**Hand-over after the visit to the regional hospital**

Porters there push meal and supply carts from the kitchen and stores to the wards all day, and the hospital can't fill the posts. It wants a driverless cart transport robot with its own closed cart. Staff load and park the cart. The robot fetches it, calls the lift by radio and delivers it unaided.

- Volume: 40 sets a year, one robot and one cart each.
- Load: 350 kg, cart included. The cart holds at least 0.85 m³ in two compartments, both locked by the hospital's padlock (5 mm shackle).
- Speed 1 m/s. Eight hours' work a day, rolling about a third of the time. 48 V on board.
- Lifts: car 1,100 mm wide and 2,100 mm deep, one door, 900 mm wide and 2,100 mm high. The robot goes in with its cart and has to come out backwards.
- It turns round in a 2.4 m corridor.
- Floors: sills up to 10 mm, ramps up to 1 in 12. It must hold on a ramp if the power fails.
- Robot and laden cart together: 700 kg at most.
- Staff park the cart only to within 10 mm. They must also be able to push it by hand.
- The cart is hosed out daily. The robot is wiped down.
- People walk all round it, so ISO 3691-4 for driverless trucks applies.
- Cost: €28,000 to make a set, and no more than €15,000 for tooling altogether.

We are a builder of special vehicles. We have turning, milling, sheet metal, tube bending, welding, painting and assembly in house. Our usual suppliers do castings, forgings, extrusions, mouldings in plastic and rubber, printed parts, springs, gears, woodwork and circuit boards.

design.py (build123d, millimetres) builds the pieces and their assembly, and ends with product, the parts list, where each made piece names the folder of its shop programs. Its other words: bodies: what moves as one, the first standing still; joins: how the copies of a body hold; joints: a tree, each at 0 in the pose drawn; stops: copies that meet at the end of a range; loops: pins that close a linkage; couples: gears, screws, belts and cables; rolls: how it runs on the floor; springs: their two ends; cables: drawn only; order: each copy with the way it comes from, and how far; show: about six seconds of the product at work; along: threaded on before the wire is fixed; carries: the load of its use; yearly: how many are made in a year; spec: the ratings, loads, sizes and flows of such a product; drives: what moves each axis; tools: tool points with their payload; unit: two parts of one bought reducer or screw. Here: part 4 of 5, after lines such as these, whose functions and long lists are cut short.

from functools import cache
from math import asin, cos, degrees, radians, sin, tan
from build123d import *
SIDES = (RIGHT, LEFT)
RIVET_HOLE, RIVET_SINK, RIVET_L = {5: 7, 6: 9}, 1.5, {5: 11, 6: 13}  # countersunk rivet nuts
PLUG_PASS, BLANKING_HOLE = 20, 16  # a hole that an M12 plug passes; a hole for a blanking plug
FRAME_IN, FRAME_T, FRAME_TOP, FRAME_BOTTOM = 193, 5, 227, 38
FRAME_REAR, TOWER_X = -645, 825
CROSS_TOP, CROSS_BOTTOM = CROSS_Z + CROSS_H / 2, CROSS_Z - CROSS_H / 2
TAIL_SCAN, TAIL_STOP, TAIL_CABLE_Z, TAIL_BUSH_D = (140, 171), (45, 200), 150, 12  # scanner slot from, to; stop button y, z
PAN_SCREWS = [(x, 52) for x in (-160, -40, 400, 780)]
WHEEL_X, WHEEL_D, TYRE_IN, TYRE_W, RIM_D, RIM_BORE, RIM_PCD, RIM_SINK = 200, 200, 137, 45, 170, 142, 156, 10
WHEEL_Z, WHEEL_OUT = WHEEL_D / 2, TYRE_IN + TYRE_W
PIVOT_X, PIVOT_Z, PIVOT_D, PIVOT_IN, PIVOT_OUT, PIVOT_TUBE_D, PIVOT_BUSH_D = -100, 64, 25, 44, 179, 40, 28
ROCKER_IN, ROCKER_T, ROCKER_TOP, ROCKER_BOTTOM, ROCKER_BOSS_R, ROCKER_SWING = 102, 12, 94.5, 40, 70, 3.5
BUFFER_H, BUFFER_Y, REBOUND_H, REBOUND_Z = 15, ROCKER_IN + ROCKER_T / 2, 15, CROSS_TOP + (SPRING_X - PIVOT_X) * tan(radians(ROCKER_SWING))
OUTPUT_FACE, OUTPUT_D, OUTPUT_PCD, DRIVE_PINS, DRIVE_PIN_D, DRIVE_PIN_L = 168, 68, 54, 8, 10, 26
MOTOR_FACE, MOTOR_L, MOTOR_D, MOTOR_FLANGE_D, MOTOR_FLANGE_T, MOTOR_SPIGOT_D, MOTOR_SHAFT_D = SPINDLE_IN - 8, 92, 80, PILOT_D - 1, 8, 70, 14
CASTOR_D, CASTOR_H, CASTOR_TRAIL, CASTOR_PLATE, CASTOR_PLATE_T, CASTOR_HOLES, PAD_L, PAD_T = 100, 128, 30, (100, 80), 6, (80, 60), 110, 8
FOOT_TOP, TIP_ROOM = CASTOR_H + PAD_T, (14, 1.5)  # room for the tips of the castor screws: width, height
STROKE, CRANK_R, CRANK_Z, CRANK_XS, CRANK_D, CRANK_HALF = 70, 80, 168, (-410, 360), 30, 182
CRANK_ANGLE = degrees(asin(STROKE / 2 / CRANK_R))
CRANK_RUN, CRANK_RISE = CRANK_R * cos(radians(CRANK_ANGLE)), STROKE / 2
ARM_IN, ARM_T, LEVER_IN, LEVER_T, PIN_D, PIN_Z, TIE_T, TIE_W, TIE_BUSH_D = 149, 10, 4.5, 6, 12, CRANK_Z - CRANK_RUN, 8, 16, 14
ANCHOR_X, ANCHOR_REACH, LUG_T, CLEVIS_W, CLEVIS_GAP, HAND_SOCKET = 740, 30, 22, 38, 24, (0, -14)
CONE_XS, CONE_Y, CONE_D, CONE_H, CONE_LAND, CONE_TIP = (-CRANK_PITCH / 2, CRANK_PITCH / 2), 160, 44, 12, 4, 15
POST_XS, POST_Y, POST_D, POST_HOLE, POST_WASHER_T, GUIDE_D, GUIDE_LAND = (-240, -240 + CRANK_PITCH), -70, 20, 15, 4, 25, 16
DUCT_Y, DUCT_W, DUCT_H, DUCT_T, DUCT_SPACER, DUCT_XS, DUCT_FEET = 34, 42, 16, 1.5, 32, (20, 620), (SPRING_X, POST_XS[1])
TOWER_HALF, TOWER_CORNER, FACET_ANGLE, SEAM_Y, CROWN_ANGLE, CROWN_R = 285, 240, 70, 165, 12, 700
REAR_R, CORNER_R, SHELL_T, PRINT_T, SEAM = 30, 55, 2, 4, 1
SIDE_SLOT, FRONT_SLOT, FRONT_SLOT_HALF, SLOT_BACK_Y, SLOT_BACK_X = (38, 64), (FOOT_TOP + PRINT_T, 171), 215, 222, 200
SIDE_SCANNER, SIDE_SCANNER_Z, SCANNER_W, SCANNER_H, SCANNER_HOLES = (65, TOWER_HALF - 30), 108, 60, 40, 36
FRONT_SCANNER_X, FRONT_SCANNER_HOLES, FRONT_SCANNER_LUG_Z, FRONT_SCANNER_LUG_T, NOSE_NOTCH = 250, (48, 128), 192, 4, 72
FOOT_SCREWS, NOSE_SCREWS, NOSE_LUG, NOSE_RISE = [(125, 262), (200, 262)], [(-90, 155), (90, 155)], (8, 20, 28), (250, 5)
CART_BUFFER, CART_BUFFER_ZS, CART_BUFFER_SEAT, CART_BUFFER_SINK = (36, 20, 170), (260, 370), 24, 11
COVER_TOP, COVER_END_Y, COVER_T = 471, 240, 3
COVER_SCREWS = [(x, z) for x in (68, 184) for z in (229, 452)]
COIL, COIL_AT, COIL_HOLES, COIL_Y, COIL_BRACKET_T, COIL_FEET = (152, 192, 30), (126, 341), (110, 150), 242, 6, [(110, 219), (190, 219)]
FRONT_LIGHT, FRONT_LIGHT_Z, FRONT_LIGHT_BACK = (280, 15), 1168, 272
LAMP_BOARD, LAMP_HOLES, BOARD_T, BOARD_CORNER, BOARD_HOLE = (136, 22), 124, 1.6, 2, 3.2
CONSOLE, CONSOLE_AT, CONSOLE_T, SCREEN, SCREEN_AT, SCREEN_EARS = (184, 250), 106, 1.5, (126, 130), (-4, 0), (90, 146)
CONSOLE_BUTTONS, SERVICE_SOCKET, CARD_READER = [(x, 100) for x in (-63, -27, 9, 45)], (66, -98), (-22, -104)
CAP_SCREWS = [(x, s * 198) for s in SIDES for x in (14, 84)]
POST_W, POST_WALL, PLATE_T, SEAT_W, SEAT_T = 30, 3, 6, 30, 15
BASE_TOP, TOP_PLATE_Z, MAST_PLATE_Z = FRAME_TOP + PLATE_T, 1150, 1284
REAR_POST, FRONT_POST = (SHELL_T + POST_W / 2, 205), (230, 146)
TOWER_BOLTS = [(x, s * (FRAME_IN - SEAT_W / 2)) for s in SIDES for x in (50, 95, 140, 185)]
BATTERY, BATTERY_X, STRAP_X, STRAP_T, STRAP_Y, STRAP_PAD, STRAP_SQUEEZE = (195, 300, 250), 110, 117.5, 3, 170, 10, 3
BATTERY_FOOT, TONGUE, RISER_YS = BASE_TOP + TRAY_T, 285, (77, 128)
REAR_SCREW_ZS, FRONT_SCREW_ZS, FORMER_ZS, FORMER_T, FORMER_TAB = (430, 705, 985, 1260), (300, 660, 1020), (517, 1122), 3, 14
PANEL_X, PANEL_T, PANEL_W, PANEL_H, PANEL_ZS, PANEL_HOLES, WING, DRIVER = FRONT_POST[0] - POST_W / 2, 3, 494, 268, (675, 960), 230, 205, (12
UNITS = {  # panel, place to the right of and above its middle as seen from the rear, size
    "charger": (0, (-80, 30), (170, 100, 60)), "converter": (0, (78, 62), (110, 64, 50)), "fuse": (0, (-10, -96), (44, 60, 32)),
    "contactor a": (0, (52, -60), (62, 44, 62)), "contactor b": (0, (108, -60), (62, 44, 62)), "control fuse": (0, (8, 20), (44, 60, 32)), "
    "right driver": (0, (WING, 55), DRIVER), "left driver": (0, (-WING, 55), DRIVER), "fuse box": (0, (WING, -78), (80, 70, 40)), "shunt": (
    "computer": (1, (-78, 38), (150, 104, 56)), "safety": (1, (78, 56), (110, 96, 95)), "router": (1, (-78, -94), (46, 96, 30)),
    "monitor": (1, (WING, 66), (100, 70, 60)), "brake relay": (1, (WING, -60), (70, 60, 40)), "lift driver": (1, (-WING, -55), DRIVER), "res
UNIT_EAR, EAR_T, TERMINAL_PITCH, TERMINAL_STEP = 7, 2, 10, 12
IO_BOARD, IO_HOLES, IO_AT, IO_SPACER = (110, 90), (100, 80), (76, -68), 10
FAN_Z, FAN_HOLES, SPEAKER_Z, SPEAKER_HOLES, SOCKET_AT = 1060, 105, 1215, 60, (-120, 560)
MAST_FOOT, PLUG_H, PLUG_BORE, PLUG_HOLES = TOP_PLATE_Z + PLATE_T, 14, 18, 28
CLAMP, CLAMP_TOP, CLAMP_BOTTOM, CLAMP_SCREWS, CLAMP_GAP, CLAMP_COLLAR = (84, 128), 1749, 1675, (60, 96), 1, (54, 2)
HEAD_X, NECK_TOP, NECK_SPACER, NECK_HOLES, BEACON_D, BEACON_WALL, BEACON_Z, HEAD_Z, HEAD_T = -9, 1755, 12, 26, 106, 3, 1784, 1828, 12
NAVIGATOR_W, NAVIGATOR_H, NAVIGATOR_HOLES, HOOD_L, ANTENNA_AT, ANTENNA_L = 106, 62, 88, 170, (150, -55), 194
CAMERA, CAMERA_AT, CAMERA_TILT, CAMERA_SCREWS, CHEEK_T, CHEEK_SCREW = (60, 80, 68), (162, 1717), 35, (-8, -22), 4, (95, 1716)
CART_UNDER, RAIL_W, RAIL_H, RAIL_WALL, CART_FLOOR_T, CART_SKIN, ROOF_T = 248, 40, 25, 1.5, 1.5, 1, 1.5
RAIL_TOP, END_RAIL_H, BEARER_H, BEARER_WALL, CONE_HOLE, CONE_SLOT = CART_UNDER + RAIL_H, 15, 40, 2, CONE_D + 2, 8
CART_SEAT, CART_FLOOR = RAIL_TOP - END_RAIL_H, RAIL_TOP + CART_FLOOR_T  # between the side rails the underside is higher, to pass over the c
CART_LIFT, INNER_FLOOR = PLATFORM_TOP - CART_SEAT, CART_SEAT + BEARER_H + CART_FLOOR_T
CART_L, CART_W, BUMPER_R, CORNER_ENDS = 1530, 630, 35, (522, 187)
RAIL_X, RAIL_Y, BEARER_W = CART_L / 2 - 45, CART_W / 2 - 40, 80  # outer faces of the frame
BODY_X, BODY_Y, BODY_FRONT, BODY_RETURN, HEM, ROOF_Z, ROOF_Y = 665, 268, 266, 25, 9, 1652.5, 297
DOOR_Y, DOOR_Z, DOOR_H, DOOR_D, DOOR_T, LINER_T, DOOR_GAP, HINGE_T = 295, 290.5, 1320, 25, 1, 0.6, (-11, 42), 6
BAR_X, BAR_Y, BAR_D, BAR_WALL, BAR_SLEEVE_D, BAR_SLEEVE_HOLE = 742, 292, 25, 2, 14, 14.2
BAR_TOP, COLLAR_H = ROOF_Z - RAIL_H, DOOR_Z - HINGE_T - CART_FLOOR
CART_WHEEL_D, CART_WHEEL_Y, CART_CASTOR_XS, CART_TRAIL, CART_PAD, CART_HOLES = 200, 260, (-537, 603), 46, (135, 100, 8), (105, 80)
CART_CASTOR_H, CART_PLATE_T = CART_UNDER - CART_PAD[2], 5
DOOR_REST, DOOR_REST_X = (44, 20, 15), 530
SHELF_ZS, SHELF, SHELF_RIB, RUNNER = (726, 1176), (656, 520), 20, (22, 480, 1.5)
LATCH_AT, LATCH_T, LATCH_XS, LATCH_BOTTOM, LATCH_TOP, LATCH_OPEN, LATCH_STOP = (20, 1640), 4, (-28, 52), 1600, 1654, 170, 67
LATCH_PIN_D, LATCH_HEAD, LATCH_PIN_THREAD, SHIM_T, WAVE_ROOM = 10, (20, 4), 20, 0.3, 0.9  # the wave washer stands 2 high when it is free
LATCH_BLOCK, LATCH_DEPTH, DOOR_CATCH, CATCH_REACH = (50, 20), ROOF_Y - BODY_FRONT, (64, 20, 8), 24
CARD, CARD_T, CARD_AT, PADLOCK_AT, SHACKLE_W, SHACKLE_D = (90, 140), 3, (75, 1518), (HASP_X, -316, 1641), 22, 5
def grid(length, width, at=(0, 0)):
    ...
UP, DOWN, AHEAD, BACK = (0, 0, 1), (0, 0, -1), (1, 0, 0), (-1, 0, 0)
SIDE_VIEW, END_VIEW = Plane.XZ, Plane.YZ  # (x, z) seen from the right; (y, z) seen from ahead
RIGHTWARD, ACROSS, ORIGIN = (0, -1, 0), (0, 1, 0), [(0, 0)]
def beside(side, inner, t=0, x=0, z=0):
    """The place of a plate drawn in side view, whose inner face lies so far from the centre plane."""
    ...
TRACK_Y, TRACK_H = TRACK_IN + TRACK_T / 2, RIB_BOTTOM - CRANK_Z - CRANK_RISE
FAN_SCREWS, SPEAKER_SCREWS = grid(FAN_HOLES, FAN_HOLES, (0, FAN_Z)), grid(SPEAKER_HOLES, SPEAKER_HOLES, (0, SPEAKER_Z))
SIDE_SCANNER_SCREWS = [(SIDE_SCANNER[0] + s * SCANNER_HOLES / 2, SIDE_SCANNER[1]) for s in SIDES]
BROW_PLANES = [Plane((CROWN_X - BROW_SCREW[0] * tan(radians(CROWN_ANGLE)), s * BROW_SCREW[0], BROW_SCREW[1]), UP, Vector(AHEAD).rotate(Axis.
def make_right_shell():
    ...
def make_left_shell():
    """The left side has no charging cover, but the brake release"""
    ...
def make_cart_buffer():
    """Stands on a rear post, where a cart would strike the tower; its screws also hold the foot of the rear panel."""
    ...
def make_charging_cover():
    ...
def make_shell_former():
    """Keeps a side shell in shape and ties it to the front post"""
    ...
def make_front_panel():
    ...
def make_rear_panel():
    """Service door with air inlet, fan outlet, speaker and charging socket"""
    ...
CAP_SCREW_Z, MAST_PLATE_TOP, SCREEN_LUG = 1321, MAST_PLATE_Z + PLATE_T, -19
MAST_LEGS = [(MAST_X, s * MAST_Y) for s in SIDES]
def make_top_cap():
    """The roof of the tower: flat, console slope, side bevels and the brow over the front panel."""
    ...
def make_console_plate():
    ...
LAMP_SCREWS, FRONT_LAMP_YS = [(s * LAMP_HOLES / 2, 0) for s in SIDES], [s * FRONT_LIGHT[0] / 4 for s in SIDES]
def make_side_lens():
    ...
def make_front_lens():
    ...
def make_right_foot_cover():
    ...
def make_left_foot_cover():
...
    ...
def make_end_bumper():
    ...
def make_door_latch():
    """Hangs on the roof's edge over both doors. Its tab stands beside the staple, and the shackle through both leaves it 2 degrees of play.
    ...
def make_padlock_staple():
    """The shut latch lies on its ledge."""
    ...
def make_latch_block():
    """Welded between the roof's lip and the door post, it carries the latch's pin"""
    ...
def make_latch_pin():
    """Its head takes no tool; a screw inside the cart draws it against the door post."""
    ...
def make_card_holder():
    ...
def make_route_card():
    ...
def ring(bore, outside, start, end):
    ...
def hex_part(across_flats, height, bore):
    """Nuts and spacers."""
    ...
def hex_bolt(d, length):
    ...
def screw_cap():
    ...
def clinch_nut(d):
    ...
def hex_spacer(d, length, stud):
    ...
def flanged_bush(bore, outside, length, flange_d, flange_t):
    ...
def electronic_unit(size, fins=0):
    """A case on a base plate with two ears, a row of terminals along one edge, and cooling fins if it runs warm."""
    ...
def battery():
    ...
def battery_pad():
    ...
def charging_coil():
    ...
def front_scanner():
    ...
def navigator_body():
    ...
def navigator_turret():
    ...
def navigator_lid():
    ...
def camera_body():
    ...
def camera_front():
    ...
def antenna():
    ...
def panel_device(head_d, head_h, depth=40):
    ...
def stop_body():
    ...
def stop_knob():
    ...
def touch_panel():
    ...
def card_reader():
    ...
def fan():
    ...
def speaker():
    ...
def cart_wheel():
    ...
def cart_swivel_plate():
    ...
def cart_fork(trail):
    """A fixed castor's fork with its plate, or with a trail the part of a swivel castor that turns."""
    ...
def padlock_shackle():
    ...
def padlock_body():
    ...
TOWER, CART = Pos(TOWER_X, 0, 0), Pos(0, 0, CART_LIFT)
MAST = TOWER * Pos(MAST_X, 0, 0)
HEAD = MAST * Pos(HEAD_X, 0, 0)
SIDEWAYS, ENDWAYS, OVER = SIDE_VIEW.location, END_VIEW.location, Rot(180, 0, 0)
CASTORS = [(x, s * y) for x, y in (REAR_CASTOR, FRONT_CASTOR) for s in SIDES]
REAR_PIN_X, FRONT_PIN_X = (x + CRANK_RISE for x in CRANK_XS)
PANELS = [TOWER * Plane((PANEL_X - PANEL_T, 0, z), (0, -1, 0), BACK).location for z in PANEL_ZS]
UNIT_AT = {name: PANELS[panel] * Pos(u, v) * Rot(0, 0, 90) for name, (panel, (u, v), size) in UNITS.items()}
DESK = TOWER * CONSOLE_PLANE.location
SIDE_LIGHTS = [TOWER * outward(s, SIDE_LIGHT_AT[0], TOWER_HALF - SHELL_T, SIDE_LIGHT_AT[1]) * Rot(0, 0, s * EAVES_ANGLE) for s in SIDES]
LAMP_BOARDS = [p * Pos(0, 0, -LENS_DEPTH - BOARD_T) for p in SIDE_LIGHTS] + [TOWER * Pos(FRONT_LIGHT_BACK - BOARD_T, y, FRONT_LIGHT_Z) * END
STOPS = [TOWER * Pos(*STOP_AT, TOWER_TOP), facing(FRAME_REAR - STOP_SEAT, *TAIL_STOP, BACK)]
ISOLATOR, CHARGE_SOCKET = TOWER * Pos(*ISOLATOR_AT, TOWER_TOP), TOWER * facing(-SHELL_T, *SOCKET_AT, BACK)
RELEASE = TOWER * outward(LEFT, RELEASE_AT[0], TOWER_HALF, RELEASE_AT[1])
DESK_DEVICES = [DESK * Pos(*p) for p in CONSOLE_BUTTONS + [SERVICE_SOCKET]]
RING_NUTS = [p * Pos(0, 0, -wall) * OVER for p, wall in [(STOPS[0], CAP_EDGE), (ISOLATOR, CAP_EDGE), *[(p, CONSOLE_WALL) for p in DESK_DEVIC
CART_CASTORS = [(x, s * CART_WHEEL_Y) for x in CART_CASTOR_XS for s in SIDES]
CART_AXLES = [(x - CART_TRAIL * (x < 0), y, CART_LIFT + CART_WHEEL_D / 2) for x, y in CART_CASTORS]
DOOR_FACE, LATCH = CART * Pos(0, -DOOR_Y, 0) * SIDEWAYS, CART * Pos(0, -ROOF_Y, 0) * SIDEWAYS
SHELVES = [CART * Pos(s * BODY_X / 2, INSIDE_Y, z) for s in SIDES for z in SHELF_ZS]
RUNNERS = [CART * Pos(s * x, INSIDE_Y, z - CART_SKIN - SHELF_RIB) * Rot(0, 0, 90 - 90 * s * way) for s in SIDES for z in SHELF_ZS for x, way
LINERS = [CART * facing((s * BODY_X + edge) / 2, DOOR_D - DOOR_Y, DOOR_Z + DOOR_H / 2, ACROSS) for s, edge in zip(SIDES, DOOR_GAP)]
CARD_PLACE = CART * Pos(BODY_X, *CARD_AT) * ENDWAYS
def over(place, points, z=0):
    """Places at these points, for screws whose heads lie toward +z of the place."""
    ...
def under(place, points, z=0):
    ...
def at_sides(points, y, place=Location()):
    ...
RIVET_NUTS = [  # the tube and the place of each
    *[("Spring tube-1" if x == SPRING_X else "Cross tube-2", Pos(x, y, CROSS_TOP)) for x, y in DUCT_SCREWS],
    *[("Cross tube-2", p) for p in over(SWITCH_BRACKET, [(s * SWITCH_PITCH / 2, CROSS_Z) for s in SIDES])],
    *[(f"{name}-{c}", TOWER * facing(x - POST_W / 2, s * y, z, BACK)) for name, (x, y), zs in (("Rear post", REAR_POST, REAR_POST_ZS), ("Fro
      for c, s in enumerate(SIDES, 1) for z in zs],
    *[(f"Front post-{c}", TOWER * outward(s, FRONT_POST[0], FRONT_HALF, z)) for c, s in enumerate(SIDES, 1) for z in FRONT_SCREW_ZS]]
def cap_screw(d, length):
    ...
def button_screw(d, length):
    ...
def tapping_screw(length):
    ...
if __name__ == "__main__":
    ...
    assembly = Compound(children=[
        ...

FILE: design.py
        *[TOWER * Pos(SIDE_SCANNER[0], s * SIDE_SCANNER[1], 0) * make_spacer_block() for s in SIDES],  # Spacer block
        *[p * cap_screw(4, 35) for s in SIDES for p in over(TOWER, [(x, s * y) for x, y in SIDE_SCANNER_SCREWS], FOOT_TOP)],  # Spacer block screw
        *[p * cap_screw(4, 12) for p in over(ENDWAYS, [(s * SCANNER_HOLES / 2, TAIL_SCAN[0] - SCANNER_H / 2) for s in SIDES], FRAME_REAR + FRAME_T)],  # End plate screw
        ENDWAYS * Pos(TAIL_STOP[0], TAIL_CABLE_Z, FRAME_REAR + FRAME_T) * flanged_bush(9, TAIL_BUSH_D, FRAME_T, 15, 1.5),  # Tail cable bush-1
        TOWER * make_right_foot_cover(),  # Right foot cover-1
        TOWER * make_left_foot_cover(),  # Left foot cover-1
        *[p * tapping_screw(19) for s in SIDES for p in over(TOWER, [(x, s * y) for x, y in FOOT_SCREWS], FOOT_TOP)],  # Foot cover screw
        TOWER * make_nose_cover(),  # Nose cover-1
        *[p * button_screw(5, 12) for p in over(TOWER * ENDWAYS, NOSE_SCREWS, SLOT_BACK_X)],  # Nose screw
        TOWER * Pos(FRONT_SCANNER_X, 0, 0) * front_scanner(),  # Front safety scanner-1
        TOWER * Pos(*FRONT_SCANNER_LEAD, BASE_TOP) * flanged_bush(17, PLUG_PASS, PLATE_T, 23, 1.5),  # Scanner cable bush-1
        *[p * hex_bolt(5, 50) for p in over(TOWER, LEVELLING_SCREWS, BASE_TOP)],  # Levelling screw
        *[p * hex_part(8, 4.7, 5) for p in over(TOWER, LEVELLING_SCREWS, FRONT_SCANNER_LUG_Z + FRONT_SCANNER_LUG_T)],  # Levelling nut
        *[p * hex_part(8, 6.2, 5) for p in under(TOWER, LEVELLING_SCREWS, FRONT_SCANNER_LUG_Z)],  # Scanner nut
        TOWER * make_coil_bracket(),  # Coil bracket-1
        *[p * button_screw(5, 12) for p in over(TOWER, [(x, -y) for x, y in COIL_FEET], FOOT_TOP + COIL_BRACKET_T)],  # Coil bracket screw
        TOWER * Pos(COIL_AT[0], -COIL_Y, COIL_AT[1]) * SIDEWAYS * charging_coil(),  # Charging coil-1
        *[p * button_screw(5, 12) for p in under(TOWER * SIDEWAYS, grid(*COIL_HOLES, COIL_AT), COIL_Y - COIL_BRACKET_T)],  # Coil screw
        *[p * hex_spacer(5, TOWER_HALF - COVER_T - COIL_Y, 6) for p in over(TOWER * SIDEWAYS, COVER_SCREWS, COIL_Y)],  # Cover spacer
        TOWER * make_charging_cover(),  # Charging cover-1
        *[p * button_screw(5, 10) for p in over(TOWER * SIDEWAYS, COVER_SCREWS, TOWER_HALF)],  # Charging cover screw
        # tower frame and electrics
        TOWER * Pos(0, 0, FRAME_TOP) * make_tower_base(),  # Tower base-1
        *[TOWER * Pos(REAR_POST[0], s * REAR_POST[1], 0) * make_rear_post() for s in SIDES],  # Rear post
        *[TOWER * Pos(FRONT_POST[0], s * FRONT_POST[1], 0) * make_front_post() for s in SIDES],  # Front post
        *[TOWER * beside(s, REAR_POST[1] - FRAME_T / 2, FRAME_T, REAR_POST[0] + POST_W / 2, BASE_TOP) * make_gusset() for s in SIDES],  # Gusset
        TOWER * Pos(0, 0, TOP_PLATE_Z) * make_top_plate(),  # Top plate-1
        TOWER * Pos(0, 0, MAST_PLATE_Z) * make_mast_plate(),  # Mast plate-1
        *[p * cap_screw(10, 20) for p in over(TOWER, TOWER_BOLTS, BASE_TOP)],  # Tower screw
        TOWER * Pos(BATTERY_X, 0, BASE_TOP) * OVER * make_battery_tray(),  # Battery tray-1
        TOWER * Pos(BATTERY_X, 0, BATTERY_FOOT) * battery(),  # Battery-1
        TOWER * Pos(STRAP_X, 0, BASE_TOP) * make_battery_strap(),  # Battery strap-1
        TOWER * Pos(STRAP_X, 0, BASE_TOP + STRAP_H) * battery_pad(),  # Battery pad-1
        *[p * cap_screw(5, 8) for p in over(TOWER, [(STRAP_X, s * STRAP_Y) for s in SIDES], BASE_TOP + STRAP_T)],  # Strap screw
        PANELS[0] * make_power_plate(),  # Power plate-1
        PANELS[1] * make_control_plate(),  # Control plate-1
        *[p * clinch_nut(4) for name in UNITS for p in under(PANELS[UNITS[name][0]], unit_screws(name), -PANEL_T)],  # Unit nut
        *[p * clinch_nut(3) for p in under(PANELS[1], grid(*IO_HOLES, IO_AT), -PANEL_T)],  # Board nut
        *[p * button_screw(5, 16) for panel in PANELS for p in over(panel, PANEL_SCREWS)],  # Plate screw
        UNIT_AT["charger"] * electronic_unit(UNITS["charger"][2], 9),  # Charging rectifier-1
        UNIT_AT["converter"] * electronic_unit(UNITS["converter"][2], 5),  # Voltage converter-1
        UNIT_AT["fuse"] * electronic_unit(UNITS["fuse"][2]),  # Main fuse-1
        UNIT_AT["control fuse"] * electronic_unit(UNITS["control fuse"][2]),  # Control fuse-1
        *[UNIT_AT[name] * electronic_unit(UNITS[name][2]) for name in ("contactor a", "contactor b")],  # Safety contactor
        UNIT_AT["precharge"] * electronic_unit(UNITS["precharge"][2]),  # Precharge relay-1
        UNIT_AT["fuse box"] * electronic_unit(UNITS["fuse box"][2]),  # Fuse box-1
        UNIT_AT["shunt"] * electronic_unit(UNITS["shunt"][2], 6),  # Shunt regulator-1
        *[UNIT_AT[f"{name} driver"] * electronic_unit(DRIVER, 6) for name in ("right", "left", "lift")],  # Motor driver
        UNIT_AT["computer"] * electronic_unit(UNITS["computer"][2], 10),  # Computer-1
        UNIT_AT["safety"] * electronic_unit(UNITS["safety"][2]),  # Safety controller-1
        UNIT_AT["monitor"] * electronic_unit(UNITS["monitor"][2]),  # Drive monitor-1
        UNIT_AT["brake relay"] * electronic_unit(UNITS["brake relay"][2]),  # Brake relay-1
        UNIT_AT["rescue"] * electronic_unit(UNITS["rescue"][2]),  # Rescue battery-1
        UNIT_AT["router"] * electronic_unit(UNITS["router"][2]),  # Router-1
        *[p * button_screw(4, 8) for name in UNITS for p in over(PANELS[UNITS[name][0]], unit_screws(name), EAR_T)],  # Unit screw
        *[p * hex_spacer(3, IO_SPACER, 5) for p in over(PANELS[1], grid(*IO_HOLES, IO_AT))],  # Board spacer
        PANELS[1] * Pos(*IO_AT, IO_SPACER) * make_interface_board(),  # Interface board-1
        *[p * button_screw(3, 6) for p in over(PANELS[1], grid(*IO_HOLES, IO_AT), IO_SPACER + BOARD_T)],  # Board screw
        # tower covers
        TOWER * make_front_panel(),  # Front panel-1
        *[p * button_screw(5, 16) for p in at_sides([(FRONT_POST[0], z) for z in FRONT_SCREW_ZS], FRONT_HALF + SHELL_T, TOWER)],  # Front panel screw
        TOWER * make_right_shell(),  # Right shell-1
        TOWER * make_left_shell(),  # Left shell-1
        RELEASE * panel_device(29, 10),  # Brake release switch-1
        *[TOWER * Pos(0, 0, z + s * FORMER_TAB) * Rot(90 + 90 * s, 0, 0) * make_shell_former() for s in SIDES for z in FORMER_ZS],  # Shell former
        *[p * button_screw(5, 16) for p in under(TOWER * ENDWAYS, [(s * FRONT_POST[1], z) for s in SIDES for z in FORMER_ZS], PANEL_X - FORMER_T)],  # Former screw
        *[p * make_side_lens() for p in SIDE_LIGHTS],  # Side lens
        TOWER * Pos(0, 0, FRONT_LIGHT_Z) * make_front_lens(),  # Front lens-1
        *[p * make_lamp_board() for p in LAMP_BOARDS],  # Lamp board
        *[p * button_screw(3, 8) for board in LAMP_BOARDS for p in under(board, LAMP_SCREWS)],  # Lamp board screw
        TOWER * Pos(-SHELL_T, 0, 0) * ENDWAYS * make_rear_panel(),  # Rear panel-1
        *[p * button_screw(5, 16) for p in under(TOWER * ENDWAYS, [(s * REAR_POST[1], z) for s in SIDES for z in REAR_SCREW_ZS], -SHELL_T)],  # Rear panel screw
        *[TOWER * beside(s, REAR_POST[1] - CART_BUFFER[1] / 2, CART_BUFFER[1], -SHELL_T) * make_cart_buffer() for s in SIDES],  # Cart buffer
        *[p * button_screw(5, 40) for p in under(TOWER * ENDWAYS, [(s * REAR_POST[1], z) for s in SIDES for z in CART_BUFFER_ZS], -SHELL_T - CART_BUFFER_SEAT)],  # Cart buffer screw
        TOWER * Pos(0, 0, FAN_Z) * ENDWAYS * fan(),  # Fan-1
        TOWER * Pos(0, 0, SPEAKER_Z) * ENDWAYS * speaker(),  # Speaker-1
        *[p * button_screw(4, 35) for p in under(TOWER * ENDWAYS, FAN_SCREWS, -SHELL_T)],  # Fan screw
        *[p * button_screw(4, 16) for p in under(TOWER * ENDWAYS, SPEAKER_SCREWS, -SHELL_T)],  # Speaker screw
        *[p * hex_part(7, 5, 4) for p in over(TOWER * ENDWAYS, FAN_SCREWS, 25) + over(TOWER * ENDWAYS, SPEAKER_SCREWS, 8)],  # Vent nut
        CHARGE_SOCKET * panel_device(32, 10),  # Charging socket-1
        TOWER * make_top_cap(),  # Top cap-1
        *[p * button_screw(5, 40) for p in over(TOWER, CAP_SCREWS, CAP_SCREW_Z)],  # Top cap screw
        *[TOWER * plane.location * tapping_screw(13) for plane in BROW_PLANES],  # Brow screw
        DESK * make_console_plate(),  # Console plate-1
        DESK * Pos(*SCREEN_AT) * touch_panel(),  # Touch panel-1
        *[p * tapping_screw(16) for p in under(DESK, grid(*SCREEN_EARS, SCREEN_AT), SCREEN_LUG - 3)],  # Touch panel screw
        DESK * Pos(*CARD_READER) * card_reader(),  # Card reader-1
        *[p * panel_device(29, 13) for p in DESK_DEVICES[:-1]],  # Push button
        DESK_DEVICES[-1] * panel_device(32, 5),  # Service socket-1
        ISOLATOR * panel_device(34, 16),  # Battery isolator-1
        *[p * stop_body() for p in STOPS],  # Emergency stop
        *[p * stop_knob() for p in STOPS],  # Emergency stop button
        *[p * ring(22, 29, 0, 6) for p in RING_NUTS],  # Ring nut
        # mast
        MAST * make_mast_hoop(),  # Mast hoop-1
        *[p * make_mast_plug() for p in over(TOWER, MAST_LEGS, MAST_FOOT)],  # Mast plug
        *[p * cap_screw(5, 20) for leg in MAST_LEGS for p in under(TOWER * Pos(*leg), PLUG_SCREWS, TOP_PLATE_Z)],  # Mast screw
        *[p * flanged_bush(15, PLUG_BORE, PLATE_T + PLUG_H, 19.4, 1.5) for p in under(TOWER, MAST_LEGS, TOP_PLATE_Z)],  # Mast cable bush
        MAST * make_lower_mast_clamp(),  # Lower mast clamp-1
        MAST * make_upper_mast_clamp(),  # Upper mast clamp-1
        *[p * ring(5, 6, -8, 0) for p in under(MAST, NECK_SCREWS, HEAD_Z)],  # Threaded insert
        *[p * tapping_screw(25) for p in under(MAST, grid(*CLAMP_SCREWS), CLAMP_SEAT)],  # Mast clamp screw
        *[p * ring(5.3, 10, 0, NECK_SPACER) for p in over(MAST, NECK_SCREWS, NECK_TOP)],  # Neck spacer
        *[p * cap_screw(5, 100) for p in under(MAST, NECK_SCREWS, NECK_SEAT)],  # Neck screw
        HEAD * make_beacon_base(),  # Beacon base-1
        HEAD * ring(BAND_D, BAND_D + 4, BAND_Z - 13, BAND_Z + 13),  # Beacon light band-1
        HEAD * make_beacon_ring(),  # Beacon ring-1
        HEAD * make_mast_head(),  # Mast head-1
        *[p * ring(5.3, HEAD_SLEEVE_D, 0, HEAD_T) for p in over(HEAD, NAVIGATOR_SCREWS, HEAD_Z)],  # Head sleeve
        HEAD * Pos(0, 0, HEAD_TOP) * navigator_body(),  # Navigation scanner-1
        HEAD * Pos(0, 0, HEAD_TOP) * navigator_turret(),  # Navigation scanner window-1
        HEAD * Pos(0, 0, HEAD_TOP) * navigator_lid(),  # Navigation scanner lid-1
        *[p * button_screw(5, 20) for p in under(HEAD, NAVIGATOR_SCREWS, HEAD_Z)],  # Head screw
        HEAD * Pos(*ANTENNA_AT, HEAD_Z) * ring(10, ANTENNA_SOCKET_D, 0, HEAD_T),  # Antenna socket-1
        HEAD * Pos(*ANTENNA_AT, HEAD_Z) * antenna(),  # Antenna-1
        *[MAST * beside(s, CAMERA[1] / 2, CHEEK_T) * make_camera_cheek() for s in SIDES],  # Camera cheek
        *[p * tapping_screw(16) for p in at_sides([CHEEK_SCREW], CAMERA[1] / 2 + CHEEK_T, MAST)],  # Cheek screw
        MAST * CAMERA_PLACE * camera_body(),  # Depth camera-1
        MAST * CAMERA_PLACE * camera_front(),  # Depth camera window-1
        *[p * button_screw(4, 10) for p in at_sides(CHEEK_HOLES, CAMERA[1] / 2 + CHEEK_T, MAST)],  # Tilt screw
        # cart
        *[CART * Pos(0, s * (RAIL_Y - RAIL_W / 2), RAIL_Z) * make_cart_side_rail() for s in SIDES],  # Cart side rail
        *[CART * Pos(s * (RAIL_X - RAIL_W / 2), 0, CART_SEAT + END_RAIL_H / 2) * make_cart_end_rail() for s in SIDES],  # Cart end rail
        CART * Pos(CONE_XS[0], 0, CART_SEAT + BEARER_H / 2) * make_cart_bearer(),  # Cart bearer-1
        CART * Pos(CONE_XS[1], 0, CART_SEAT + BEARER_H / 2) * make_slotted_bearer(),  # Slotted bearer-1
        *[p * make_cart_castor_pad() for p in over(CART, CART_CASTORS, CART_CASTOR_H)],  # Cart castor pad
        CART * Pos(0, 0, RAIL_TOP) * make_cart_floor(),  # Cart floor-1
        CART * Pos(0, INSIDE_Y, INNER_FLOOR) * make_cart_inner_floor(),  # Cart inner floor-1
        CART * make_cart_walls(),  # Cart walls-1
        CART * make_cart_roof(),  # Cart roof-1
        CART * Pos(-CART_SKIN / 2, INSIDE_Y, 0) * Rot(0, 0, 180) * ENDWAYS * make_cart_partition(),  # Cart partition-1
        *[p * make_shelf_runner() for p in RUNNERS],  # Shelf runner
        *[p * make_cart_shelf() for p in SHELVES],  # Cart shelf
        *[p * Pos(0, 0, -CART_SKIN - SHELF_RIB / 2) * make_shelf_rib() for p in SHELVES],  # Shelf rib
        *[CART * Pos(x, 2 * CART_SKIN - BODY_FRONT, ROOF_Z - SILL_H) * SIDEWAYS * make_door_sill() for x in SILL_XS],  # Door sill
        CART * Pos(DOOR_POST_X, -BODY_FRONT, 0) * make_door_post(),  # Door post-1
        DOOR_FACE * make_rear_door(),  # Rear door-1
        DOOR_FACE * make_front_door(),  # Front door-1
        LINERS[0] * make_rear_liner(),  # Rear liner-1
        LINERS[1] * make_front_liner(),  # Front liner-1
        *[CART * Pos(s * BAR_X, -BAR_Y, z) * Rot(0, 90 - 90 * s, 0) * make_hinge_arm() for s in SIDES for z in (DOOR_Z - HINGE_T / 2, DOOR_Z + DOOR_H + HINGE_T / 2)],  # Hinge arm
        *[CART * Pos(edge + s * (DOOR_CATCH[0] / 2 - CATCH_REACH), DOOR_CATCH[1] / 2 - DOOR_Y, DOOR_Z + DOOR_H) * make_door_catch() for s, edge in zip(SIDES, DOOR_GAP)],  # Door catch
        *[p * make_door_collar() for z in (CART_FLOOR, BAR_TOP - COLLAR_H) for p in over(CART, BARS[:2], z)],  # Door collar
        *[CART * Pos(s * DOOR_REST_X, DOOR_REST[1] / 2 - BAR_Y, CART_FLOOR) * make_door_rest() for s in SIDES],  # Door rest
        *[p * make_push_bar() for p in over(CART, BARS)],  # Push bar
        *[p * ring(8, BAR_D - 2 * BAR_WALL, 0, 20) for p in over(CART, BARS, CART_FLOOR) + under(CART, BARS, BAR_TOP)],  # Tube insert
        *[p * button_screw(8, 40) for p in under(CART, BARS, CART_UNDER) + over(CART, BARS, ROOF_Z + ROOF_T)],  # Bar screw
        *[p * screw_cap() for p in over(CART, BARS, ROOF_Z + ROOF_T)],  # Bar screw cap
        *[CART * Pos(0, 0, z) * Rot(90 - 90 * sy, 90 - 90 * sx, 0) * make_corner_bumper() for z in (RAIL_Z, BAR_TOP + RAIL_H / 2) for sx, sy in CORNERS],  # Corner bumper

        *[p * ring(8.4, BAR_SLEEVE_D, 0, RAIL_H) for z in (CART_UNDER, BAR_TOP) for p in over(CART, BARS, z)],  # Bar sleeve
        *[CART * Rot(0, 0, turn) * Pos(0, (CART_W - RAIL_W) / 2, CART_UNDER) * make_side_bumper() for turn in (180, 0)],  # Side bumper
        *[CART * Rot(0, 0, turn) * Pos(0, (CART_L - RAIL_W) / 2, CART_SEAT) * make_end_bumper() for turn in (90, -90)],  # End bumper
        *[p * tapping_screw(16) for p in over(CART, CORNER_FIXINGS + BUMPER_FIXINGS, CART_FLOOR) + over(CART, CORNER_FIXINGS, ROOF_Z + ROOF_T)],  # Bumper screw
        *[p * cart_swivel_plate() for p in over(CART, CART_CASTORS[:2])],  # Cart swivel plate
        *[p * cart_fork(CART_TRAIL) for p in over(CART, CART_CASTORS[:2])],  # Cart swivel fork
        *[p * cart_fork(0) for p in over(CART, CART_CASTORS[2:])],  # Cart fixed fork
        *[Pos(*p) * SIDEWAYS * cart_wheel() for p in CART_AXLES[:2]],  # Cart swivel wheel
        *[Pos(*p) * SIDEWAYS * cart_wheel() for p in CART_AXLES[2:]],  # Cart fixed wheel
        *[p * button_screw(8, 12) for c in CART_CASTORS for p in under(CART, grid(*CART_HOLES, c), CART_CASTOR_H - CART_PLATE_T)],  # Cart castor screw, thread lock
        LATCH * Pos(0, 0, SHIM_T) * make_door_latch(),  # Door latch-1
        LATCH * Pos(*LATCH_AT) * make_latch_block(),  # Latch block-1
        LATCH * Pos(*LATCH_AT) * ring(LATCH_PIN_D, 16, 0, SHIM_T),  # Latch shim-1
        LATCH * Pos(*LATCH_AT, SHIM_T + LATCH_T) * ring(10.5, 20, 0, 0.5),  # Latch wave washer-1
        LATCH * Pos(*LATCH_AT) * make_latch_pin(),  # Latch pin-1
        LATCH * Pos(*LATCH_AT, -LATCH_DEPTH - CART_SKIN) * OVER * button_screw(5, 16),  # Latch screw-1
        LATCH * Pos(*LATCH_STOP_AT) * cap_screw(5, 10),  # Latch stop screw-1
        LATCH * Pos(*LATCH_STOP_AT, -ROOF_T) * OVER * hex_part(8, 6.2, 5),  # Latch stop nut-1
        LATCH * make_padlock_staple(),  # Padlock staple-1
        CART * Pos(*PADLOCK_AT) * padlock_shackle(),  # Padlock shackle-1
        CART * Pos(*PADLOCK_AT) * padlock_body(),  # Padlock body-1
        CARD_PLACE * make_card_holder(),  # Card holder-1
        CARD_PLACE * Pos(0, 0, CART_SKIN) * make_route_card(),  # Route card-1
    ])


# ---------------------------------------------------------------- the product

def n(name, *numbers):
    return [f"{name}-{k}" for k in numbers or [1]]


def run(name, count, lot=0):
    """The copies of one lot, where each side or place has so many."""
    return n(name, *range(lot * count + 1, (lot + 1) * count + 1))


def made(material, finish, *names):
    return {name: {"folder": name.lower().replace(" ", "_"), "material": material, "finish": finish} for name in names}


def standard(bought, *names, **more):
    return {name: {"bought": bought, **more} for name in names}


def unit(bought, finish, grams, material="steel", **more):
    return {"bought": bought, "finish": finish, "material": material, "grams": grams, **more}


def threads(d, points, start, end, male=False, pitch=None, plane=Plane.XY):
    pitch = pitch or {3: 0.5, 4: 0.7, 5: 0.8, 6: 1, 8: 1.25}[d]
    return [{"male": male, "d": d, "pitch": pitch, "from": list(plane.from_local_coords((u, v, start))), "to": list(plane.from_local_coords((u, v, end)))} for u, v in points]


def spacer(d, length, stud):
    return unit(f"hexagon spacer M{d} x {length}, male and female", "zinc steel", round(0.075 * d * length), threads=threads(d, ORIGIN, 0, -stud, True) + threads(d, ORIGIN, length, length - min(2.4 * d, length - 2)))


BLACK, GREY, STEEL, BRUSHED = "#1b1c1e paint", "#34373a paint", "zinc steel", "stainless steel"
S235, S355, SHEET_ALLOY, ALLOY, INOX = "mild steel S235", "structural steel S355", "aluminium 5052-H32", "aluminium 6061-T6", "stainless steel 304"
MOTOR = "flat brushless servo motor 48 V 750 W 3000 rpm 2.39 N m, IP65, keyed shaft 14, spigot 70, with spring-applied brake 24 V 2 N m and safety encoder with two outputs"
GEARBOX = "planetary gearbox 80, two stages, 30:1, 100 N m, 160 N m peak, output flange with eight holes 10 H7"
ACTUATOR = "linear actuator 48 V 250 W 6800 N 10 mm/s, IP66, 20:1 gear, self-locking lead screw Tr16x4, rod wiper, Hall encoder, right-angle hand drive with hexagon socket"
CASTOR, FOLLOWER, WHEEL_BEARING = "twin-wheel swivel castor 100 mm with crowned antistatic treads, 250 kg", "cam follower KR32", "ball bearing 61818-2RS, 90 x 115 x 13"
CRANK_BEARING = "spherical plain bearing GE30, 30 x 47 x 22, PTFE lined"
SCANNER, NAVIGATOR, DEPTH_CAMERA = "safety laser scanner 270 deg 24 V 4 W, lead with M12 plug", "navigation laser scanner 360 deg 24 V 10 W", "time-of-flight depth camera 24 V 8 W"
STOP, SWIVEL, FIXED = "emergency stop button 22 mm, two channels", "swivel castor 200 mm with wheel brake and direction lock, 200 kg", "fixed castor 200 mm, 200 kg"
PADLOCK = "self-locking padlock 38 mm with removable shackle"
BARREL, PROXIMITY = threads(22, ORIGIN, 0, -16, True, 1), threads(12, ORIGIN, 0, -22, True, 1)

pieces = {
    **made(S235, BLACK, "Right side plate", "Left side plate", "Axle boss", "End plate", "Bulkhead", "Foot plate", "Nose lug", "Cross tube", "Spring tube", "Anchor tube", "Anchor lug",
           "Bearing shelf", "Tower seat", "Platform", "Platform rib", "Tower base", "Battery tray", "Rear post", "Front post", "Gusset", "Top plate", "Mast plate"),
    **made(S235, "#24272a paint", "Mast hoop", "Mast plug"),
    **made(S235, STEEL, "Arch tie", "Switch bracket", "Battery strap"),
    **made(S355, GREY, "Rocker arm", "Rocker box", "Spring lug", "Pivot tube", "Castor pad"),
    **made("spring steel", STEEL, "Rocker spring"),
    **made(S355, STEEL, "Crank shaft", "Crank arm", "Crank lever", "Tie rod", "Stop washer"),
    **made("hardened shaft steel", "steel", "Rocker axle"),
    **made("steel C45", "blackened steel", "Spindle", "Long pin", "Short pin", "Roller track", "Track keeper", "Guide post"),
    **made("phosphor bronze", "bronze", "Guide bush"),
    **made(ALLOY, "aluminium", "Wheel hub", "Wheel rim", "Spring spigot", "Bearing spacer", "Inner spacer", "Hub cap", "Bearing block", "Spacer block"),
    **made("steel DC01", "#141516 paint", "Right deck side", "Left deck side", "Deck lid"),
    **made(SHEET_ALLOY, "aluminium", "Belly pan", "Cable duct", "Power plate", "Control plate", "Coil bracket"),
    **made(SHEET_ALLOY, BLACK, "Right shell", "Left shell", "Shell former", "Front panel", "Rear panel", "Camera cheek"),
    **made("PA12", BLACK, "Top cap", "Right foot cover", "Left foot cover", "Nose cover", "Tail cover"),
    **made("PA12", GREY, "Lower mast clamp", "Upper mast clamp", "Mast head"),
    **made("acetal (POM)", "black plastic", "Locating cone", "Spring cup"),
    **made(ALLOY, BLACK, "Beacon base"),
    **made("acetal (POM)", "#c8c8c4 plastic", "Door collar"),
    **made("ABS", "#d0201c plastic", "Charging cover"),
    **made("ABS", "#f09030 plastic", "Route card"),
    **made("PC", "#48f088 plastic", "Side lens"),
    **made("acrylic", "#48f088 plastic", "Front lens"),
    **made("acrylic", "#b8ffd0 plastic", "Beacon ring"),
    **made("FR4", "white", "Lamp board"), **made("FR4", "green", "Interface board"),
    **made("HDPE", "#161617 plastic", "Corner bumper", "Side bumper", "End bumper", "Cart buffer"),
    **made(INOX, BRUSHED, "Console plate", "Cart side rail", "Cart end rail", "Cart bearer", "Slotted bearer", "Cart castor pad", "Cart floor", "Cart inner floor", "Cart walls", "Cart roof",
           "Cart partition", "Cart shelf", "Shelf rib", "Shelf runner", "Door sill", "Door post", "Rear door", "Front door", "Rear liner", "Front liner",
           "Hinge arm", "Door rest", "Door catch", "Push bar", "Door latch", "Latch block", "Latch pin", "Padlock staple", "Card holder"),
    # The screws and nuts of rockers, wheels, castors, cranks, platform and latch go in with thread lock.
    **standard("ISO4762 M4x12", "End plate screw"), **standard("ISO4762 M4x35", "Spacer block screw"), **standard("ISO4762 M5x8", "Strap screw"), **standard("ISO4762 M5x20", "Mast screw"),
    **standard("ISO4762 M5x10", "Latch stop screw", finish=BRUSHED), **standard("ISO4762 M5x25", "Motor screw"), **standard("ISO4762 M5x45", "Rim screw"), **standard("ISO4762 M5x100", "Neck screw"),
    **standard("ISO4762 M6x20", "Keeper screw"), **standard("ISO4017 M8x14", "Castor screw"), **standard("ISO4762 M8x20", "Spindle screw"),
    **standard("ISO4762 M8x25", "Block screw"), **standard("ISO4762 M10x20", "Tower screw"),
    **standard("ISO7380 M3x6", "Board screw"), **standard("ISO7380 M3x8", "Lamp board screw"), **standard("ISO7380 M4x8", "Unit screw"),
    **standard("ISO7380 M4x10", "Tilt screw", finish=BRUSHED), **standard("ISO7380 M4x16", "Speaker screw", finish=BRUSHED), **standard("ISO7380 M4x35", "Fan screw", finish=BRUSHED),
    **standard("ISO7380 M5x8", "Deck side screw", "Deck lid screw", finish=BRUSHED), **standard("ISO7380 M5x10", "Duct screw", "Charging cover screw", finish=BRUSHED),
    **standard("ISO7380 M5x12", "Nose screw", "Coil bracket screw", "Coil screw", finish=BRUSHED),
    **standard("ISO7380 M5x16", "Switch bracket screw", "Plate screw", "Front panel screw", "Former screw", "Rear panel screw", "Latch screw", finish=BRUSHED),
    **standard("ISO7380 M5x20", "Head screw", finish=BRUSHED), **standard("ISO7380 M5x40", "Top cap screw", "Cart buffer screw", finish=BRUSHED),
    **standard("ISO7380 M8x12", "Cart castor screw, thread lock", finish=BRUSHED), **standard("ISO7380 M8x40", "Bar screw", finish=BRUSHED), **standard("ISO7380 M10x35", "Post screw"),
    **standard("ISO10642 M4x12", "Pan screw"), **standard("ISO10642 M5x16", "Hub cap screw"), **standard("ISO10642 M6x12", "Arch screw"), **standard("ISO10642 M6x16", "Axle screw"),
    **standard("ISO10642 M6x25", "Cone screw"), **standard("ISO10642 M8x25", "Track screw"), **standard("ISO10642 M10x25", "Stop washer screw"),
    **standard("ISO4017 M5x50", "Levelling screw"), **standard("ISO4032 M5", "Levelling nut"), **standard("ROD M10x170", "Spring rod"), **standard("ISO4032 M10", "Rod nut"),
    **standard("TAPPING 4.2x13", "Brow screw", finish=BRUSHED), **standard("TAPPING 4.2x19", "Foot cover screw"), **standard("TAPPING 4.2x25", "Mast clamp screw"),
    **standard("TAPPING 4.2x16", "Tail screw", "Touch panel screw", "Cheek screw", "Bumper screw", finish=BRUSHED),
    **standard("ISO4026 M8x8", "Collar set screw"), **standard("ISO4032 M12x1.5", "Cam follower nut"), **standard("ISO7089 M12", "Cam follower washer"),
    **standard("ISO10511 M4", "Vent nut"), **standard("ISO7040 M5", "Scanner nut", "Latch stop nut", finish=BRUSHED),
    **standard("DIN137 M10", "Latch wave washer", finish=BRUSHED), "Latch shim": unit("shim DIN 988 10 x 16 x 0.3", BRUSHED, 0.3, INOX),
    "Bar screw cap": unit("press-on cover cap 26 for an M8 button head", "black plastic", 2, "LDPE"),
    "Post washer": unit("hardened washer DIN 6340 10.5 x 28 x 4", STEEL, 16), "Axle washer": unit("countersunk shaft end washer 32 x 4 for M6", STEEL, 22),
    **standard("DIN6799 9", "Pin clip"), **standard("INSERT M5x8", "Threaded insert"), **standard("CLINCH M4", "Pan nut", "Unit nut"), **standard("CLINCH M3", "Board nut"),
    **{name: unit(f"rivet nut M{d}, countersunk head", STEEL, d - 3, threads=threads(d, ORIGIN, -4, -RIVET_L[d])) for name, d in (("Tube nut", 5), ("Buffer nut", 6))},
    "Duct spacer": spacer(5, DUCT_SPACER, 10), "Cover spacer": spacer(5, TOWER_HALF - COVER_T - COIL_Y, 6), "Board spacer": spacer(3, IO_SPACER, 5),
    "Neck spacer": unit("spacer sleeve 5.3 x 10 x 12", "aluminium", 2, "aluminium"),
    "Head sleeve": unit("spacer sleeve 5.3 x 8 x 12", "aluminium", 1, "aluminium"), "Bar sleeve": unit("spacer sleeve 8.4 x 14 x 25", BRUSHED, 19, INOX),
    "Tail cable bush": unit("cable bush 12 x 9", "black plastic", 1, "PA6"), "Mast cable bush": unit("cable bush 18 x 15", "black plastic", 2, "PA6"),
    "Scanner cable bush": unit("cable bush 20 x 17", "black plastic", 1, "PA6"),
    "Battery pad": unit("self-adhesive EPDM foam strip 24 x 10", "black rubber", 12, "foam"), "Edge trim": unit("self-gripping edge trim for 5 mm plate", "black rubber", 8, "rubber"),
    "Ring nut": unit("ring nut M22 x 1", "black plastic", 2, "PA6", threads=threads(22, ORIGIN, 0, 6, pitch=1)),
    "Tube insert": unit("threaded tube insert M8 for tube 25 x 2", BRUSHED, 45, INOX, threads=threads(8, ORIGIN, 0, 20)),
    "Rocker buffer": unit("rubber buffer 25 x 15 with stud M6 x 18", "black rubber", 16, "rubber", threads=threads(6, ORIGIN, 0, 18, True)),
    "Rebound buffer": unit("rubber buffer 40 x 15 with threaded plate M10", "black rubber", 45, "rubber", threads=threads(10, ORIGIN, REBOUND_H - 8, REBOUND_H, pitch=1.5)),
    "Drive pin": unit("half-length grooved pin ISO 8741 10 x 26", "steel", 16),
    "Coupling bush": unit("flanged coupling bush 10 x 16 x 13, 64 Shore D", "#2f8f4f plastic", 2, "TPU"), "Blanking plug": unit("blanking plug 16", "black plastic", 1, "LDPE"),
    "Axle collar": unit("shaft collar DIN 705 A 25", STEEL, 90, threads=threads(8, [(0, 8)], -20, -PIVOT_D / 2, plane=SIDE_VIEW)),
    "Pivot bush": unit("flanged plain bush 25 x 28 x 21.5, bronze with PTFE", "bronze", 26, "bronze"),
    "Crank bearing inner ring": unit(CRANK_BEARING, "steel", 80), "Crank bearing outer ring": unit(CRANK_BEARING, "steel", 70),
    "Tie rod bush": unit("plain bush 12 x 14 x 8, bronze with PTFE", "bronze", 3, "bronze"),
    "Tyre": unit("press-on band tyre 200 x 45 / 170, polyurethane on a steel ring", "#202022 rubber", 1050, "polyurethane"),
    "Hub seal": unit("radial shaft seal 95 x 110 x 6", "black rubber", 25, "rubber NBR"),
    "Wheel bearing inner ring": unit(WHEEL_BEARING, "steel", 110), "Wheel bearing outer ring": unit(WHEEL_BEARING, "steel", 170),
    "Spindle circlip": unit("circlip DIN 471 90 x 3", "blackened steel", 36, "spring steel", flexible=True),
    "Gearbox housing": unit(GEARBOX, "steel", 1100), "Gearbox input": unit(GEARBOX, "steel", 60), "Gearbox output": unit(GEARBOX, "steel", 1000),
    "Drive motor stator": unit(MOTOR, "black paint", 1400), "Drive motor rotor": unit(MOTOR, "steel", 650),
    "Drive brake": unit(MOTOR, STEEL, 350), "Drive encoder": unit(MOTOR, "black plastic", 60, "PBT"),
    "Castor plate": unit(CASTOR, STEEL, 650),
    "Castor fork": unit(CASTOR, STEEL, 550), "Castor wheel": unit(CASTOR, "dark grey rubber", 600, "polyurethane"),
    "Cam follower stud": unit(FOLLOWER, "steel", 45, threads=threads(12, ORIGIN, -11, -25, True, 1.5)), "Cam follower roller": unit(FOLLOWER, "steel", 60),
    "Lift actuator case": unit(ACTUATOR, "dark grey paint", 3900, "aluminium"), "Lift actuator rod": unit(ACTUATOR, BRUSHED, 800),
    "Cart sensor": unit("inductive proximity sensor M12 x 1, flush, range 4 mm, NPN normally open, 24 V", "nickel", 20, "brass", threads=PROXIMITY),
    "Lift limit switch": unit("inductive limit switch M12 x 1, flush, range 4 mm, 24 V", "nickel", 20, "brass", threads=PROXIMITY),
    "Sensor lock nut": unit("lock nut M12 x 1", "nickel", 5, "brass", threads=threads(12, ORIGIN, 0, 4, pitch=1)),
    "Motor driver": unit("servo driver 48 V 25 A, 50 A peak, with 24 V logic supply, CAN and safe torque off", "#2b3a55 paint", 380, "aluminium"),
    "Fuse box": unit("fuse box 58 V 80 A with minus bar, four ways of 30 A and a separate one of 32 A", "black plastic", 220, "PA6"),
    "Precharge relay": unit("precharge relay 48 V with resistor 22 ohm 25 W, coil 24 V", "light grey plastic", 110, "PA6"),
    "Shunt regulator": unit("shunt regulator 58 V with braking resistor 4 ohm, 800 W peak", "aluminium", 350, "aluminium"),
    "Drive monitor": unit("safe drive monitor 24 V 4 W for two encoders, with safe outputs", "#f0c010 plastic", 300, "PC"),
    "Brake relay": unit("safe brake relay 24 V 2 A, two channels, with release input", "#f0c010 plastic", 150, "PC"),
    "Rescue battery": unit("buffer battery 24 V 2 Ah, nickel metal hydride, with charger and fuse", "dark grey plastic", 620, "ABS"),
    "Brake release switch": unit("key switch 22 mm, 24 V 2 A, key held while it is on", "black plastic", 50, "PA6", threads=BARREL),
    "Safety scanner": unit(SCANNER, "#f0c010 paint", 200, "aluminium", threads=threads(4, [(s * SCANNER_HOLES / 2, 0) for s in SIDES], 0, 10)
                           + threads(4, [(s * SCANNER_HOLES / 2, SCANNER_H / 2) for s in SIDES], SCANNER_W / 2, SCANNER_W / 2 - 10, plane=SIDE_VIEW)),
    "Safety scanner window": unit(SCANNER, "black plastic", 50, "PC"),
    "Front safety scanner": unit("safety laser scanner 275 deg, 3 m field, 24 V 4 W, lead with M12 plug", "black plastic", 670, "aluminium"),
    "Charging coil": unit("inductive charging receiver coil 1.2 kW", "dark grey plastic", 2200, "PA6", threads=threads(5, grid(*COIL_HOLES), 0, 12)),
    "Battery": unit("lithium iron phosphate battery 48 V 40 Ah with two handles, management, protection and thermistor", "#24486e paint", 20000, "aluminium"),
    "Charging rectifier": unit("inductive charger rectifier 48 V 25 A", "aluminium", 1400, "aluminium"),
    "Voltage converter": unit("DC/DC converter 48 V to 24 V 10 A", "aluminium", 500, "aluminium"),
    "Main fuse": unit("fuse holder with fuse 58 V 60 A", "black plastic", 90, "PA6"), "Control fuse": unit("fuse holder with fuse 58 V 10 A", "black plastic", 85, "PA6"),
    "Safety contactor": unit("contactor 48 V 80 A, coil 24 V with suppressor, mirror contact", "light grey plastic", 330, "PA6"),
    "Computer": unit("fanless industrial computer 24 V 35 W", "dark grey paint", 1200, "aluminium"),
    "Safety controller": unit("safety controller 24 V 6 W", "#f0c010 plastic", 550, "PC"),
    "Router": unit("industrial radio router and Ethernet switch 24 V 6 W, external antenna", "#3a5a8a paint", 250, "aluminium"),
    "Fan": unit("fan 120 x 25, 24 V 3 W, with finger guard", "black plastic", 150, "PBT"),
    "Speaker": unit("loudspeaker 8 ohm 10 W", "black plastic", 160, "ABS"),
    "Charging socket": unit("charging socket 22 mm with cap, 48 V 30 A", "black plastic", 40, "PA6", threads=BARREL),
    "Service socket": unit("USB service socket 22 mm with cap", "dark grey plastic", 25, "PA6", threads=BARREL),
    "Push button": unit("push button 22 mm", "black plastic", 30, "PA6", threads=BARREL),
    "Battery isolator": unit("battery isolator switch 22 mm, 48 V 60 A", "#e03a34 plastic", 80, "PA6", threads=BARREL),
    "Emergency stop": unit(STOP, "#f0d020 plastic", 45, "PA6", threads=BARREL), "Emergency stop button": unit(STOP, "#e03a34 plastic", 15, "PA6"),
    "Touch panel": unit("touch panel 24 V 6 W", "#9a9ca4 plastic", 450, "aluminium"),
    "Card reader": unit("staff card reader 24 V 1 W, self-adhesive", "#d8d8dc plastic", 35, "ABS"),
    "Beacon light band": unit("self-adhesive LED band 24 V 3 W", "white plastic", 12, "PET"),
    "Navigation scanner": unit(NAVIGATOR, "#23504a paint", 620, "aluminium", threads=threads(5, NAVIGATOR_SCREWS, 0, 10)),
    "Navigation scanner window": unit(NAVIGATOR, "#d81c20 plastic", 150, "PC"), "Navigation scanner lid": unit(NAVIGATOR, "black plastic", 30, "PC"),
    "Antenna socket": unit("knurled heat-set insert M10 x 12", "brass", 6, "brass", threads=threads(10, ORIGIN, 0, HEAD_T, pitch=1.5)),
    "Antenna": unit("rod antenna 2.4 and 5 GHz with stud M10", "black plastic", 35, "ABS", threads=threads(10, ORIGIN, 0, 12, True, 1.5)),
    "Depth camera": unit(DEPTH_CAMERA, "#3c96e6 paint", 400, "aluminium",
                         threads=[t for s in SIDES for t in threads(4, [(u, 0) for u in CAMERA_SCREWS], s * CAMERA[1] / 2, s * (CAMERA[1] / 2 - 8), plane=SIDE_VIEW)]),
    "Depth camera window": unit(DEPTH_CAMERA, "black plastic", 120, "PC"),
    "Cart swivel plate": unit(SWIVEL, BRUSHED, 600, INOX), "Cart swivel fork": unit(SWIVEL, BRUSHED, 900, INOX), "Cart swivel wheel": unit(SWIVEL, "#77787a rubber", 900, "PA6"),
    "Cart fixed fork": unit(FIXED, BRUSHED, 1000, INOX), "Cart fixed wheel": unit(FIXED, "#8c8d8f rubber", 900, "PA6"),
    "Padlock body": unit(PADLOCK, "#5a6672 paint", 100), "Padlock shackle": unit(PADLOCK, "chrome", 14),
}

HANDS = ("right", "left")
SWIVELS = [f"{hand} {end}" for end in ("rear", "front") for hand in HANDS]
ENDS = ("rear", "front")
bodies, joins, joints, stops = {"chassis": []}, [], [], []
# Bought bushes, seals, inserts, grooved pins, clinch nuts and rivet nuts are drawn at the size of their holes, without their oversize, barbs, knurls or bulge


def join(kind, first, *others):
    joins.extend([first, other, kind] for other in others)


def joint(name, kind, on, at, axis, copies, **more):
    """A joint, and the body of the same name that it moves."""
    bodies[name] = copies
    joints.append({"name": name, "type": kind, "on": on, "moves": name, "at": list(at), "axis": list(axis), **more})


# Running gear
for k, (s, hand) in enumerate(zip(SIDES, HANDS)):
    c = k + 1
    joint(f"{hand} rocker", "hinge", "chassis", (PIVOT_X, s * BUFFER_Y, PIVOT_Z), ACROSS,
          [f"{name}-{c}" for name in ("Rocker arm", "Rocker box", "Pivot tube", "Castor pad", "Spring lug", "Spring spigot", "Spring rod", "Rebound buffer", "Spindle", "Inner spacer", "Spindle circlip",
                                      "Gearbox housing", "Drive motor stator", "Drive brake", "Drive encoder", "Castor plate")] + n("Rod nut", c, c + 2)
          + run("Pivot bush", 2, k) + run("Spindle screw", 6, k) + run("Wheel bearing inner ring", 2, k) + run("Motor screw", 6, k) + run("Castor screw", 4, k),
          range=[-ROCKER_SWING, ROCKER_SWING], holds_by="load")
    joint(f"{hand} wheel", "hinge", f"{hand} rocker", (WHEEL_X, s * (TYRE_IN + TYRE_W / 2), WHEEL_Z), ACROSS,
          [f"{name}-{c}" for name in ("Wheel hub", "Wheel rim", "Tyre", "Hub seal", "Bearing spacer", "Hub cap", "Blanking plug", "Gearbox output")] + run("Wheel bearing outer ring", 2, k)
          + run("Rim screw", 6, k) + run("Hub cap screw", 6, k) + run("Drive pin", DRIVE_PINS, k) + run("Coupling bush", DRIVE_PINS, k))
    joint(f"{hand} rotor", "hinge", f"{hand} rocker", (WHEEL_X, s * MOTOR_FACE, WHEEL_Z), ACROSS, n("Drive motor rotor", c) + n("Gearbox input", c))
    stops += [{"joint": f"{hand} rocker", "at": -ROCKER_SWING, "between": [f"Rocker arm-{c}", f"Rocker buffer-{c}"]},
              {"joint": f"{hand} rocker", "at": ROCKER_SWING, "between": [f"Rebound buffer-{c}", "Spring tube-1"]}]
    join("weld", f"Rocker arm-{c}", f"Rocker box-{c}", f"Spring lug-{c}", f"Pivot tube-{c}", f"Castor pad-{c}")
    join("weld", f"Rocker box-{c}", f"Pivot tube-{c}")
    join("press", f"Pivot tube-{c}", *run("Pivot bush", 2, k))
    join("press", "Spring tube-1", f"Spring cup-{c}")
    join("crimp", "Spring tube-1", f"Buffer nut-{c}")
    join("press", f"Wheel rim-{c}", f"Tyre-{c}")
    join("press", f"Wheel hub-{c}", f"Hub seal-{c}", *run("Wheel bearing outer ring", 2, k))
    join("press", f"Hub cap-{c}", f"Blanking plug-{c}", *run("Coupling bush", DRIVE_PINS, k))
    join("press", f"Gearbox output-{c}", *run("Drive pin", DRIVE_PINS, k))
    join("snap", f"Spindle-{c}", f"Spindle circlip-{c}")
for k, (name, (x, y)) in enumerate(zip(SWIVELS, CASTORS)):
    joint(f"{name} swivel", "hinge", f"{HANDS[k]} rocker" if k < 2 else "chassis", (x, y, CASTOR_H - 14), UP, n("Castor fork", k + 1), holds_by="load")
    joint(f"{name} castor", "hinge", f"{name} swivel", (x - CASTOR_TRAIL, y, CASTOR_D / 2), ACROSS, n("Castor wheel", k + 1))

# Lift
joint("lift", "slide", "chassis", (POST_XS[0], POST_Y, CROSS_TOP), UP,
      n("Platform") + run("Platform rib", 2) + run("Roller track", 4) + run("Track screw", 8) + run("Track keeper", 4) + run("Keeper screw", 8) + run("Guide post", 2) + run("Post washer", 2)
      + run("Post screw", 2) + run("Stop washer", 2) + run("Stop washer screw", 2) + run("Locating cone", 4) + run("Cone screw", 4) + run("Cart sensor", 2) + run("Sensor lock nut", 2), range=[-STROKE, 0])
stops += [{"joint": "lift", "at": -STROKE, "between": ["Guide post-1", "Guide bush-1"]}, {"joint": "lift", "at": 0, "between": ["Stop washer-1", "Cross tube-1"]}]
for k, (end, x) in enumerate(zip(ENDS, CRANK_XS)):
    joint(f"{end} crank", "hinge", "chassis", (x, 0, CRANK_Z), RIGHTWARD,
          n("Crank shaft", k + 1) + [copy for name in ("Crank lever", "Crank arm", "Crank bearing inner ring", "Cam follower stud", "Cam follower washer", "Cam follower nut") for copy in run(name, 2, k)]
          + (n("Long pin") + n("Pin clip", 1) if k else n("Short pin") + n("Pin clip", 3)), range=[-2 * CRANK_ANGLE, 0])
    join("weld", f"Crank shaft-{k + 1}", *run("Crank lever", 2, k), *run("Crank arm", 2, k))
    join("glue", f"Crank shaft-{k + 1}", *run("Crank bearing inner ring", 2, k))  # retaining compound
    for c, (s, hand) in enumerate(zip(SIDES, HANDS), 2 * k + 1):
        joint(f"{hand} {end} roller", "hinge", f"{end} crank", (x + CRANK_RUN, s * TRACK_Y, CRANK_Z + CRANK_RISE), ACROSS, n("Cam follower roller", c))
        join("press", f"Bearing block-{c}", f"Crank bearing outer ring-{c}")
        join("weld", f"{hand.title()} side plate-1", f"Bearing shelf-{c}")
joint("tie rod", "hinge", "front crank", (FRONT_PIN_X, 0, PIN_Z), ACROSS, n("Tie rod") + run("Tie rod bush", 2))
joint("actuator swing", "hinge", "chassis", (ANCHOR_X, 0, PIN_Z), ACROSS, n("Lift actuator case"))
joint("actuator stroke", "slide", "actuator swing", (ANCHOR_X - 200, 0, PIN_Z), AHEAD, n("Lift actuator rod"), range=[-STROKE, 0])
loops = [
    {"between": ["actuator stroke", "front crank"], "at": [FRONT_PIN_X, 0, PIN_Z], "axis": ACROSS},
    {"between": ["tie rod", "rear crank"], "at": [REAR_PIN_X, 0, PIN_Z], "axis": ACROSS},
    {"type": "slot", "between": ["lift", "right front roller"], "at": [CRANK_XS[1] + CRANK_RUN, -TRACK_Y, CRANK_Z + CRANK_RISE], "axis": ACROSS, "along": AHEAD},
]
join("press", "Tie rod-1", *run("Tie rod bush", 2))
join("snap", "Long pin-1", "Pin clip-1")
join("snap", "Long pin-2", "Pin clip-2")
join("snap", "Short pin-1", "Pin clip-3")
join("weld", "Platform-1", *run("Platform rib", 2))

# Chassis, tower and mast
for c in (1, 2):
    join("weld", f"{HANDS[c - 1].title()} side plate-1", "End plate-1", "Bulkhead-1", "Foot plate-1", "Anchor tube-1", "Spring tube-1", f"Tower seat-{c}", f"Axle boss-{c}", *run("Cross tube", 2))
    join("press", f"Cross tube-{c}", f"Guide bush-{c}")
    join("weld", "Tower base-1", f"Rear post-{c}", f"Front post-{c}", f"Gusset-{c}")
    join("weld", f"Rear post-{c}", f"Gusset-{c}", "Top plate-1", "Mast plate-1")
    join("weld", f"Front post-{c}", "Top plate-1")
    join("weld", f"{HANDS[c - 1].title()} shell-1", *run("Shell former", 2, c - 1))
    join("glue", f"{HANDS[c - 1].title()} shell-1", f"Side lens-{c}")
join("press", "End plate-1", "Tail cable bush-1")
join("press", "Tower base-1", "Scanner cable bush-1")
join("press", "Top plate-1", *run("Mast cable bush", 2))
for c, (tube, place) in enumerate(RIVET_NUTS, 1):
    join("crimp", tube, f"Tube nut-{c}")
for k, (panel, at, size) in enumerate(UNITS.values()):
    join("press", ("Power plate-1", "Control plate-1")[panel], *run("Unit nut", 2, k))
join("press", "Control plate-1", *run("Board nut", 4))
join("press", "Belly pan-1", *run("Pan nut", 2 * len(PAN_SCREWS)))
join("press", "Left deck side-1", "Blanking plug-3")
